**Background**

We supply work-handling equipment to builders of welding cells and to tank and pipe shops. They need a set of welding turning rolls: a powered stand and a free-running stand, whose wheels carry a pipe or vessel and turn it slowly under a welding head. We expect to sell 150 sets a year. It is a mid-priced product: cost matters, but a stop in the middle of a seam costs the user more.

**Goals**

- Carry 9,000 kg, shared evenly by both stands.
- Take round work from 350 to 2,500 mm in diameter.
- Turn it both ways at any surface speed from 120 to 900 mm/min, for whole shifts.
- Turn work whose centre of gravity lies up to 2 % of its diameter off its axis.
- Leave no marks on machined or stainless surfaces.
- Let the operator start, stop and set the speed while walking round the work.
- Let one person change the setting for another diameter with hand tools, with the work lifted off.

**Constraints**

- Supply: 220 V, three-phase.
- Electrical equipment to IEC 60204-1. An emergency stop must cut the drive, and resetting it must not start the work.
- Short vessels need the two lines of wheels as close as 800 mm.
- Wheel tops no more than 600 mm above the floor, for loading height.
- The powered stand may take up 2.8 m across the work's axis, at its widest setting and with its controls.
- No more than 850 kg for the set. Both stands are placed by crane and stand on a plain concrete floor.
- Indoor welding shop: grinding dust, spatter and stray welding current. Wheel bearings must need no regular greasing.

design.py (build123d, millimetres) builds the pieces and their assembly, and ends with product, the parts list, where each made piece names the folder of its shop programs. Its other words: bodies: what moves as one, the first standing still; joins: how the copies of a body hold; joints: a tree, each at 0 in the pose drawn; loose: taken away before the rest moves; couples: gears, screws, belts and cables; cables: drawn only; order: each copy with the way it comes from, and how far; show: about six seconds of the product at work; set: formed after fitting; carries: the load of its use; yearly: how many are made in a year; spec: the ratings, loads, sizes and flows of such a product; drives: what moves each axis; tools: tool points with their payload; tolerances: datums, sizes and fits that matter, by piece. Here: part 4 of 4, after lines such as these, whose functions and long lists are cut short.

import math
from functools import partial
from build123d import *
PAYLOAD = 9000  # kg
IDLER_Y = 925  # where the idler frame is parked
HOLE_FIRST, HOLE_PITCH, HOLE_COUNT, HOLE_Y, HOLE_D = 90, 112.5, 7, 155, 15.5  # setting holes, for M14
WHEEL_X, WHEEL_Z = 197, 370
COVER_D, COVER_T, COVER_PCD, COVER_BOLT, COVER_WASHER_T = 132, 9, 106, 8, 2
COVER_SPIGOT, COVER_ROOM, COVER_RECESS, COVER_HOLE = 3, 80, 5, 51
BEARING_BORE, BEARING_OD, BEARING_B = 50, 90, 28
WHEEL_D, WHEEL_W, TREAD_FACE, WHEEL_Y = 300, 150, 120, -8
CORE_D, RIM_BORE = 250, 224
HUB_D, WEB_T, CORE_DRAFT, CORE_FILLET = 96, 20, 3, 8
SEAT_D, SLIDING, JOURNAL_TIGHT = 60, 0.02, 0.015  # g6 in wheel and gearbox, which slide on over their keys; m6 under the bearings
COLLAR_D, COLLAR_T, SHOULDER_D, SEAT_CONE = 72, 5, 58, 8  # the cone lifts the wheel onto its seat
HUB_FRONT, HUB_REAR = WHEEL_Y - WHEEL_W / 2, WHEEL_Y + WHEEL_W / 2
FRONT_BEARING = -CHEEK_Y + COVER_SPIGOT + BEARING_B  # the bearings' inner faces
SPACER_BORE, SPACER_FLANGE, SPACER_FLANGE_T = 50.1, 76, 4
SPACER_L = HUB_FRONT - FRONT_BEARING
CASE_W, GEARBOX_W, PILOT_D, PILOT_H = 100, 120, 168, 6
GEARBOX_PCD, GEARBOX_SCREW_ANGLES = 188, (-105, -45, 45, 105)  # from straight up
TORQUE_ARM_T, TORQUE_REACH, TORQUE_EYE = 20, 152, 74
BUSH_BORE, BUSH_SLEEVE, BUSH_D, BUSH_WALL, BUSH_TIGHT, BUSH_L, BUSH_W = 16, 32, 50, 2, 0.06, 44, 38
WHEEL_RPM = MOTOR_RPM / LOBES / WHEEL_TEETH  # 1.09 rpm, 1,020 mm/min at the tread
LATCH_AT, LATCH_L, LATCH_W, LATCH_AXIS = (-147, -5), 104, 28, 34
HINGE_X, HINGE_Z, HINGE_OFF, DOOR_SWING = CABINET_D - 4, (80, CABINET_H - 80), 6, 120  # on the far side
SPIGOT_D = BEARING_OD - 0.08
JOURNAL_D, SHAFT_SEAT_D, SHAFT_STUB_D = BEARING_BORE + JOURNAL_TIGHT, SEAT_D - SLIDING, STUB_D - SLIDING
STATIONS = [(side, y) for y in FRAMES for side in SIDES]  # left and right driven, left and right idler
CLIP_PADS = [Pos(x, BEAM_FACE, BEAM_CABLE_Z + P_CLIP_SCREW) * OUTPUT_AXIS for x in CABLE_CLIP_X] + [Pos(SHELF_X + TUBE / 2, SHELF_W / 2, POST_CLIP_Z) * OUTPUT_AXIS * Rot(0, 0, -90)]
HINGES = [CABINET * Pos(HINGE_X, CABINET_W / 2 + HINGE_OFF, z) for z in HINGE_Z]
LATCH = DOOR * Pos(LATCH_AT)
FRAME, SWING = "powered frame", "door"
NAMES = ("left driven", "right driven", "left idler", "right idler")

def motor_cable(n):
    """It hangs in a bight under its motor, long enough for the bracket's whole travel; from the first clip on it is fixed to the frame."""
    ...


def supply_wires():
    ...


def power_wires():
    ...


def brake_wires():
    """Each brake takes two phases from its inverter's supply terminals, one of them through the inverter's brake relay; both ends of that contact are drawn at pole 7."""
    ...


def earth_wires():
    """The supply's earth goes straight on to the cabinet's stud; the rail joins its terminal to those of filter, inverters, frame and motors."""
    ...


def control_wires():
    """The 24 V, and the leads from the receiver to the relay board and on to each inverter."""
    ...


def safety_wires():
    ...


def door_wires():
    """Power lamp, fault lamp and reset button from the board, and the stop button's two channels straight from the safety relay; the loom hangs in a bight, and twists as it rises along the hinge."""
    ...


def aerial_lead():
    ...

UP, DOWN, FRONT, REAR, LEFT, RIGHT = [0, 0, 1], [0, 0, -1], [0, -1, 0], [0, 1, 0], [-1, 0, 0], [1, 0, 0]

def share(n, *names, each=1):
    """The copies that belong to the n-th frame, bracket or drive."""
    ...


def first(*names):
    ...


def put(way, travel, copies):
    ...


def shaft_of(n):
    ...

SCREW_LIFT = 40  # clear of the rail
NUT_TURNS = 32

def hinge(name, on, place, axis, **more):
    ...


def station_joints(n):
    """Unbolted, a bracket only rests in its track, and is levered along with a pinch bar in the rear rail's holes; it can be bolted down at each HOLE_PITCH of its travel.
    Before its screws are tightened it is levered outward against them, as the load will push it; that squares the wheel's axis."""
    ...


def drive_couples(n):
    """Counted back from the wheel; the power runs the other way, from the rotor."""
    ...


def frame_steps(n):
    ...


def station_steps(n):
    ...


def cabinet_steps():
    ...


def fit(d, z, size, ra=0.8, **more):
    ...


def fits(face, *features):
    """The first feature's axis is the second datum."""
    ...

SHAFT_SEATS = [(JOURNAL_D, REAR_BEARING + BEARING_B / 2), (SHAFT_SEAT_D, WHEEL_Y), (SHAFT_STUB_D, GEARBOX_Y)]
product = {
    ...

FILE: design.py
    "joints": [
        # The idler frame only stands on the floor, and a crane sets it at any distance
        {"name": "idler distance", "type": "slide", "on": FRAME, "moves": "idler frame", "at": [0, IDLER_Y, 0], "axis": REAR, "range": [0, 3000], "loose": True},
        *[joint for n in range(4) for joint in station_joints(n)],
        hinge(SWING, FRAME, HINGES[0], UP, range=[0, DOOR_SWING], after={"latch": 90}),
        # The latch keeps its setting by the friction in its housing, and when shut by the gasket's push on its tongue.
        hinge("latch", SWING, LATCH * Pos(0, LATCH_AXIS), RIGHT, range=[0, 90], holds_by=["Latch spindle-1", "Latch housing-1"]),
    ],
    "couples": drive_couples(0) + drive_couples(1),
    # 3.75 N m x 1,290 at half efficiency would be 2,400 N m, so each motor has an inverter of its own. It holds its motor to half the rated torque (1,200 N m at the wheel,
    # 185 MPa on the gearbox's key), and trips, stopping both drives, after 2 s above a third (800 N m, the gearbox's lasting rating).
    "drives": [{"joint": NAMES[n] + " wheel", "by": share(n, "Motor stator", "Motor rotor"), "rated": 800, "peak": 1200, "speed": round(6 * WHEEL_RPM, 1), "brake": True} for n in (0, 1)],
    "tools": [{"on": shaft_of(n), "at": [side * WHEEL_X, y + WHEEL_Y, WHEEL_Z], "payload_kg": PAYLOAD / 4} for n, (side, y) in enumerate(STATIONS)],
    "carries": [{"on": share(0, "Tread", each=4), "newtons": round(9.81 * PAYLOAD)}],

    # Rails
    #   220 V three-phase, 10 A: plug, cord 4 x 1.5 mm2, isolator, main breaker, contactor, filter, both inverters.
    #   0 to 220 V at 5 to 50 Hz, 3.5 A, twice: an inverter, terminals and a shielded cable 4 x 1 mm2, with a screened pair 2 x 0.75 mm2 for the brake, for each motor (2.7 A rated, 2.1 A at the torque limit).
    #   The inverter is its motor's overload relay too.
    #   24 V DC, 1.5 A: control breaker and power supply; it feeds the contactor's coil (0.23 A) and the relay board (J5, 0.3 A), and through that receiver, safety relay and lamps.
    #   3 V: two cells in the handset.
    #   Earth: cabinet, door and powered frame each have a wire and a stud or bolt; filter, inverters and motors each a wire from the terminal rail.
    # Inputs and outputs
    #   Stop: the button's two contacts go straight to the safety relay's two channels. Its outputs drop the contactor and open both inverters' safe torque off inputs.
    #   Trips: the safety relay's supply (J3) passes each inverter's fault contact (J1, J2; it opens on a trip) and the receiver's link and stop contact (J6).
    #   The fault contact is the break contact of a relay that pulls in on a trip, so it is closed while the contactor is open and the inverter has no power.
    #   Reset: the safety relay takes it only as the button (J9) is let go, and only if the contactor has really opened and the board's relay is at rest (J4), which it is
    #   only while the handset's direction switch stands at off. So a reset starts nothing, and a stuck button or a welded contactor keeps the drives off.
    #   The inverters, too, are set to ignore a direction that is already on when they come up.
    #   The receiver (J6) gives both inverters (J1, J2) the same direction and 0 to 10 V; its aerial hangs on a coaxial lead. Power lamp J7, fault lamp J8.
    #   Brakes: each coil (220 V, 20 W) is fed from its inverter's supply terminals, behind the contactor, through the inverter's brake relay.
    #   The relay pulls in once the motor has current, and drops at every stop, trip and safe torque off.
    #   There is no encoder. Each motor's fan sits on its own shaft.
    "cables": [motor_cable(0), motor_cable(1), *supply_wires(), *power_wires(), *brake_wires(), *earth_wires(), *control_wires(), *safety_wires(), *door_wires(), aerial_lead()],
    "order": [
        *frame_steps(0),
        *[put(RIGHT, 60, share(0, name, each=2)) for name in ("Shelf post", "Shelf arm", "Shelf cap")], put(RIGHT, 330, share(0, "Shelf brace", each=2)), put(UP, 60, share(0, "Shelf tie", each=2)),
        put(FRONT, 130, first("Frame name plate")), put(FRONT, 130, share(0, "Long blind rivet", each=4)),
        put(REAR, 130, share(0, "Clip pad", each=len(CLIP_PADS))), *[put(REAR, 130, share(n, "Cable clip band", "Cable clip liner")) for n in range(len(CLIP_PADS))],
        put(REAR, 130, share(0, "Clip screw", each=len(CLIP_PADS))),
        {"group": "idler frame", "steps": frame_steps(1)}, put(UP, 200, ["@idler frame"]),
        *[step for n in range(4) for step in station_steps(n)],
        *cabinet_steps(),
    ],
    "show": [
        {"move": {name + " wheel": 200 for name in NAMES}, "seconds": 2.2, "steady": True},
        {"move": {f"nut {k}": 360 * NUT_TURNS for k in range(1, 17)}, "seconds": 0.4},
        {"move": {f"screw {k}": SCREW_LIFT for k in range(1, 17)}, "seconds": 0.2},
        {"move": {name + " bracket": 2 * HOLE_PITCH for name in NAMES}, "seconds": 1},
        {"move": {f"screw {k}": 0 for k in range(1, 17)}, "seconds": 0.2},
        {"move": {f"nut {k}": 0 for k in range(1, 17)}, "seconds": 0.4},
        {"move": {name + " wheel": 0 for name in NAMES}, "seconds": 2.2, "steady": True},
    ],
    "tolerances": {
        # Both seats of a bracket are bored from its milled sole, each within 0.05 of its place: the axis is square to the rows of screw holes within 0.03 degrees, and the bearings allow 0.5.
        **{name: fits([0, -COVER_PCD / 2 - COVER_BOLT * 0.75, 0], fit(BEARING_OD, -BEARING_B / 2, "H7")) for name in ("Front boss", "Rear boss")},
        **{name: fits([-SEAT_D / 2 - 3, 0, HUB_REAR], fit(JOURNAL_D, FRONT_BEARING - BEARING_B / 2, "js6"), *[fit(d, z, "js6", position=0.02) for d, z in seats])
           for name, seats in (("Drive shaft", SHAFT_SEATS), ("Idler shaft", SHAFT_SEATS[:2]))},
        **{name: fits([0, -COVER_D / 2 + 3, 0], fit(SPIGOT_D, -COVER_SPIGOT / 2, "js9", 3.2), {"at": [-COVER_ROOM / 2 - 2, 0, -COVER_SPIGOT], "place": 0.1}) for name in ("Bearing cover", "Drive cover")},
        "Torque arm": fits([-GEARBOX_PCD / 2, 0, 0], fit(PILOT_D, -TORQUE_ARM_T / 2, "H9", 3.2), {"at": [-TORQUE_REACH - BUSH_D / 2, 0, -TORQUE_ARM_T / 2], "size": "H7", "position": 0.2, "ra": 1.6}),
        "Wheel core": fits([-HUB_D / 2 + 5, 0, WHEEL_W / 2], fit(SEAT_D, 0, "H7"), {"at": [-HUB_D / 2 + 5, 0, -WHEEL_W / 2], "place": 0.05}),
        "Tread": fits([-CORE_D / 2 - 5, 0, WHEEL_W / 2], {"at": [-CORE_D / 2, 0, 0], "size": [-0.5, 0.5]}, {"at": [-WHEEL_D / 2, 0, 0], "size": [-0.8, 0.8], "position": 0.5}),
        "Spacer": fits([-SPACER_FLANGE / 2 + 5, 0, 0], fit(SPACER_BORE, SPACER_L / 2, "H9", 3.2), {"at": [-SHOULDER_D / 2 + 2, 0, SPACER_L], "place": 0.05}),
    },
    "spec": {"grams": 735000, "volts": 220, "watts": 1500,  # the load below is one wheel's share of the payload at an included angle of 90 degrees
             "loads": [{"on": "Tread-2", "newtons": round(9.81 * PAYLOAD / 4 * math.sqrt(2)), "way": [1, 0, -1],
                        "at": [round(WHEEL_X - WHEEL_D / 2 / math.sqrt(2), 1), WHEEL_Y, round(WHEEL_Z + WHEEL_D / 2 / math.sqrt(2), 1)]}]},
}
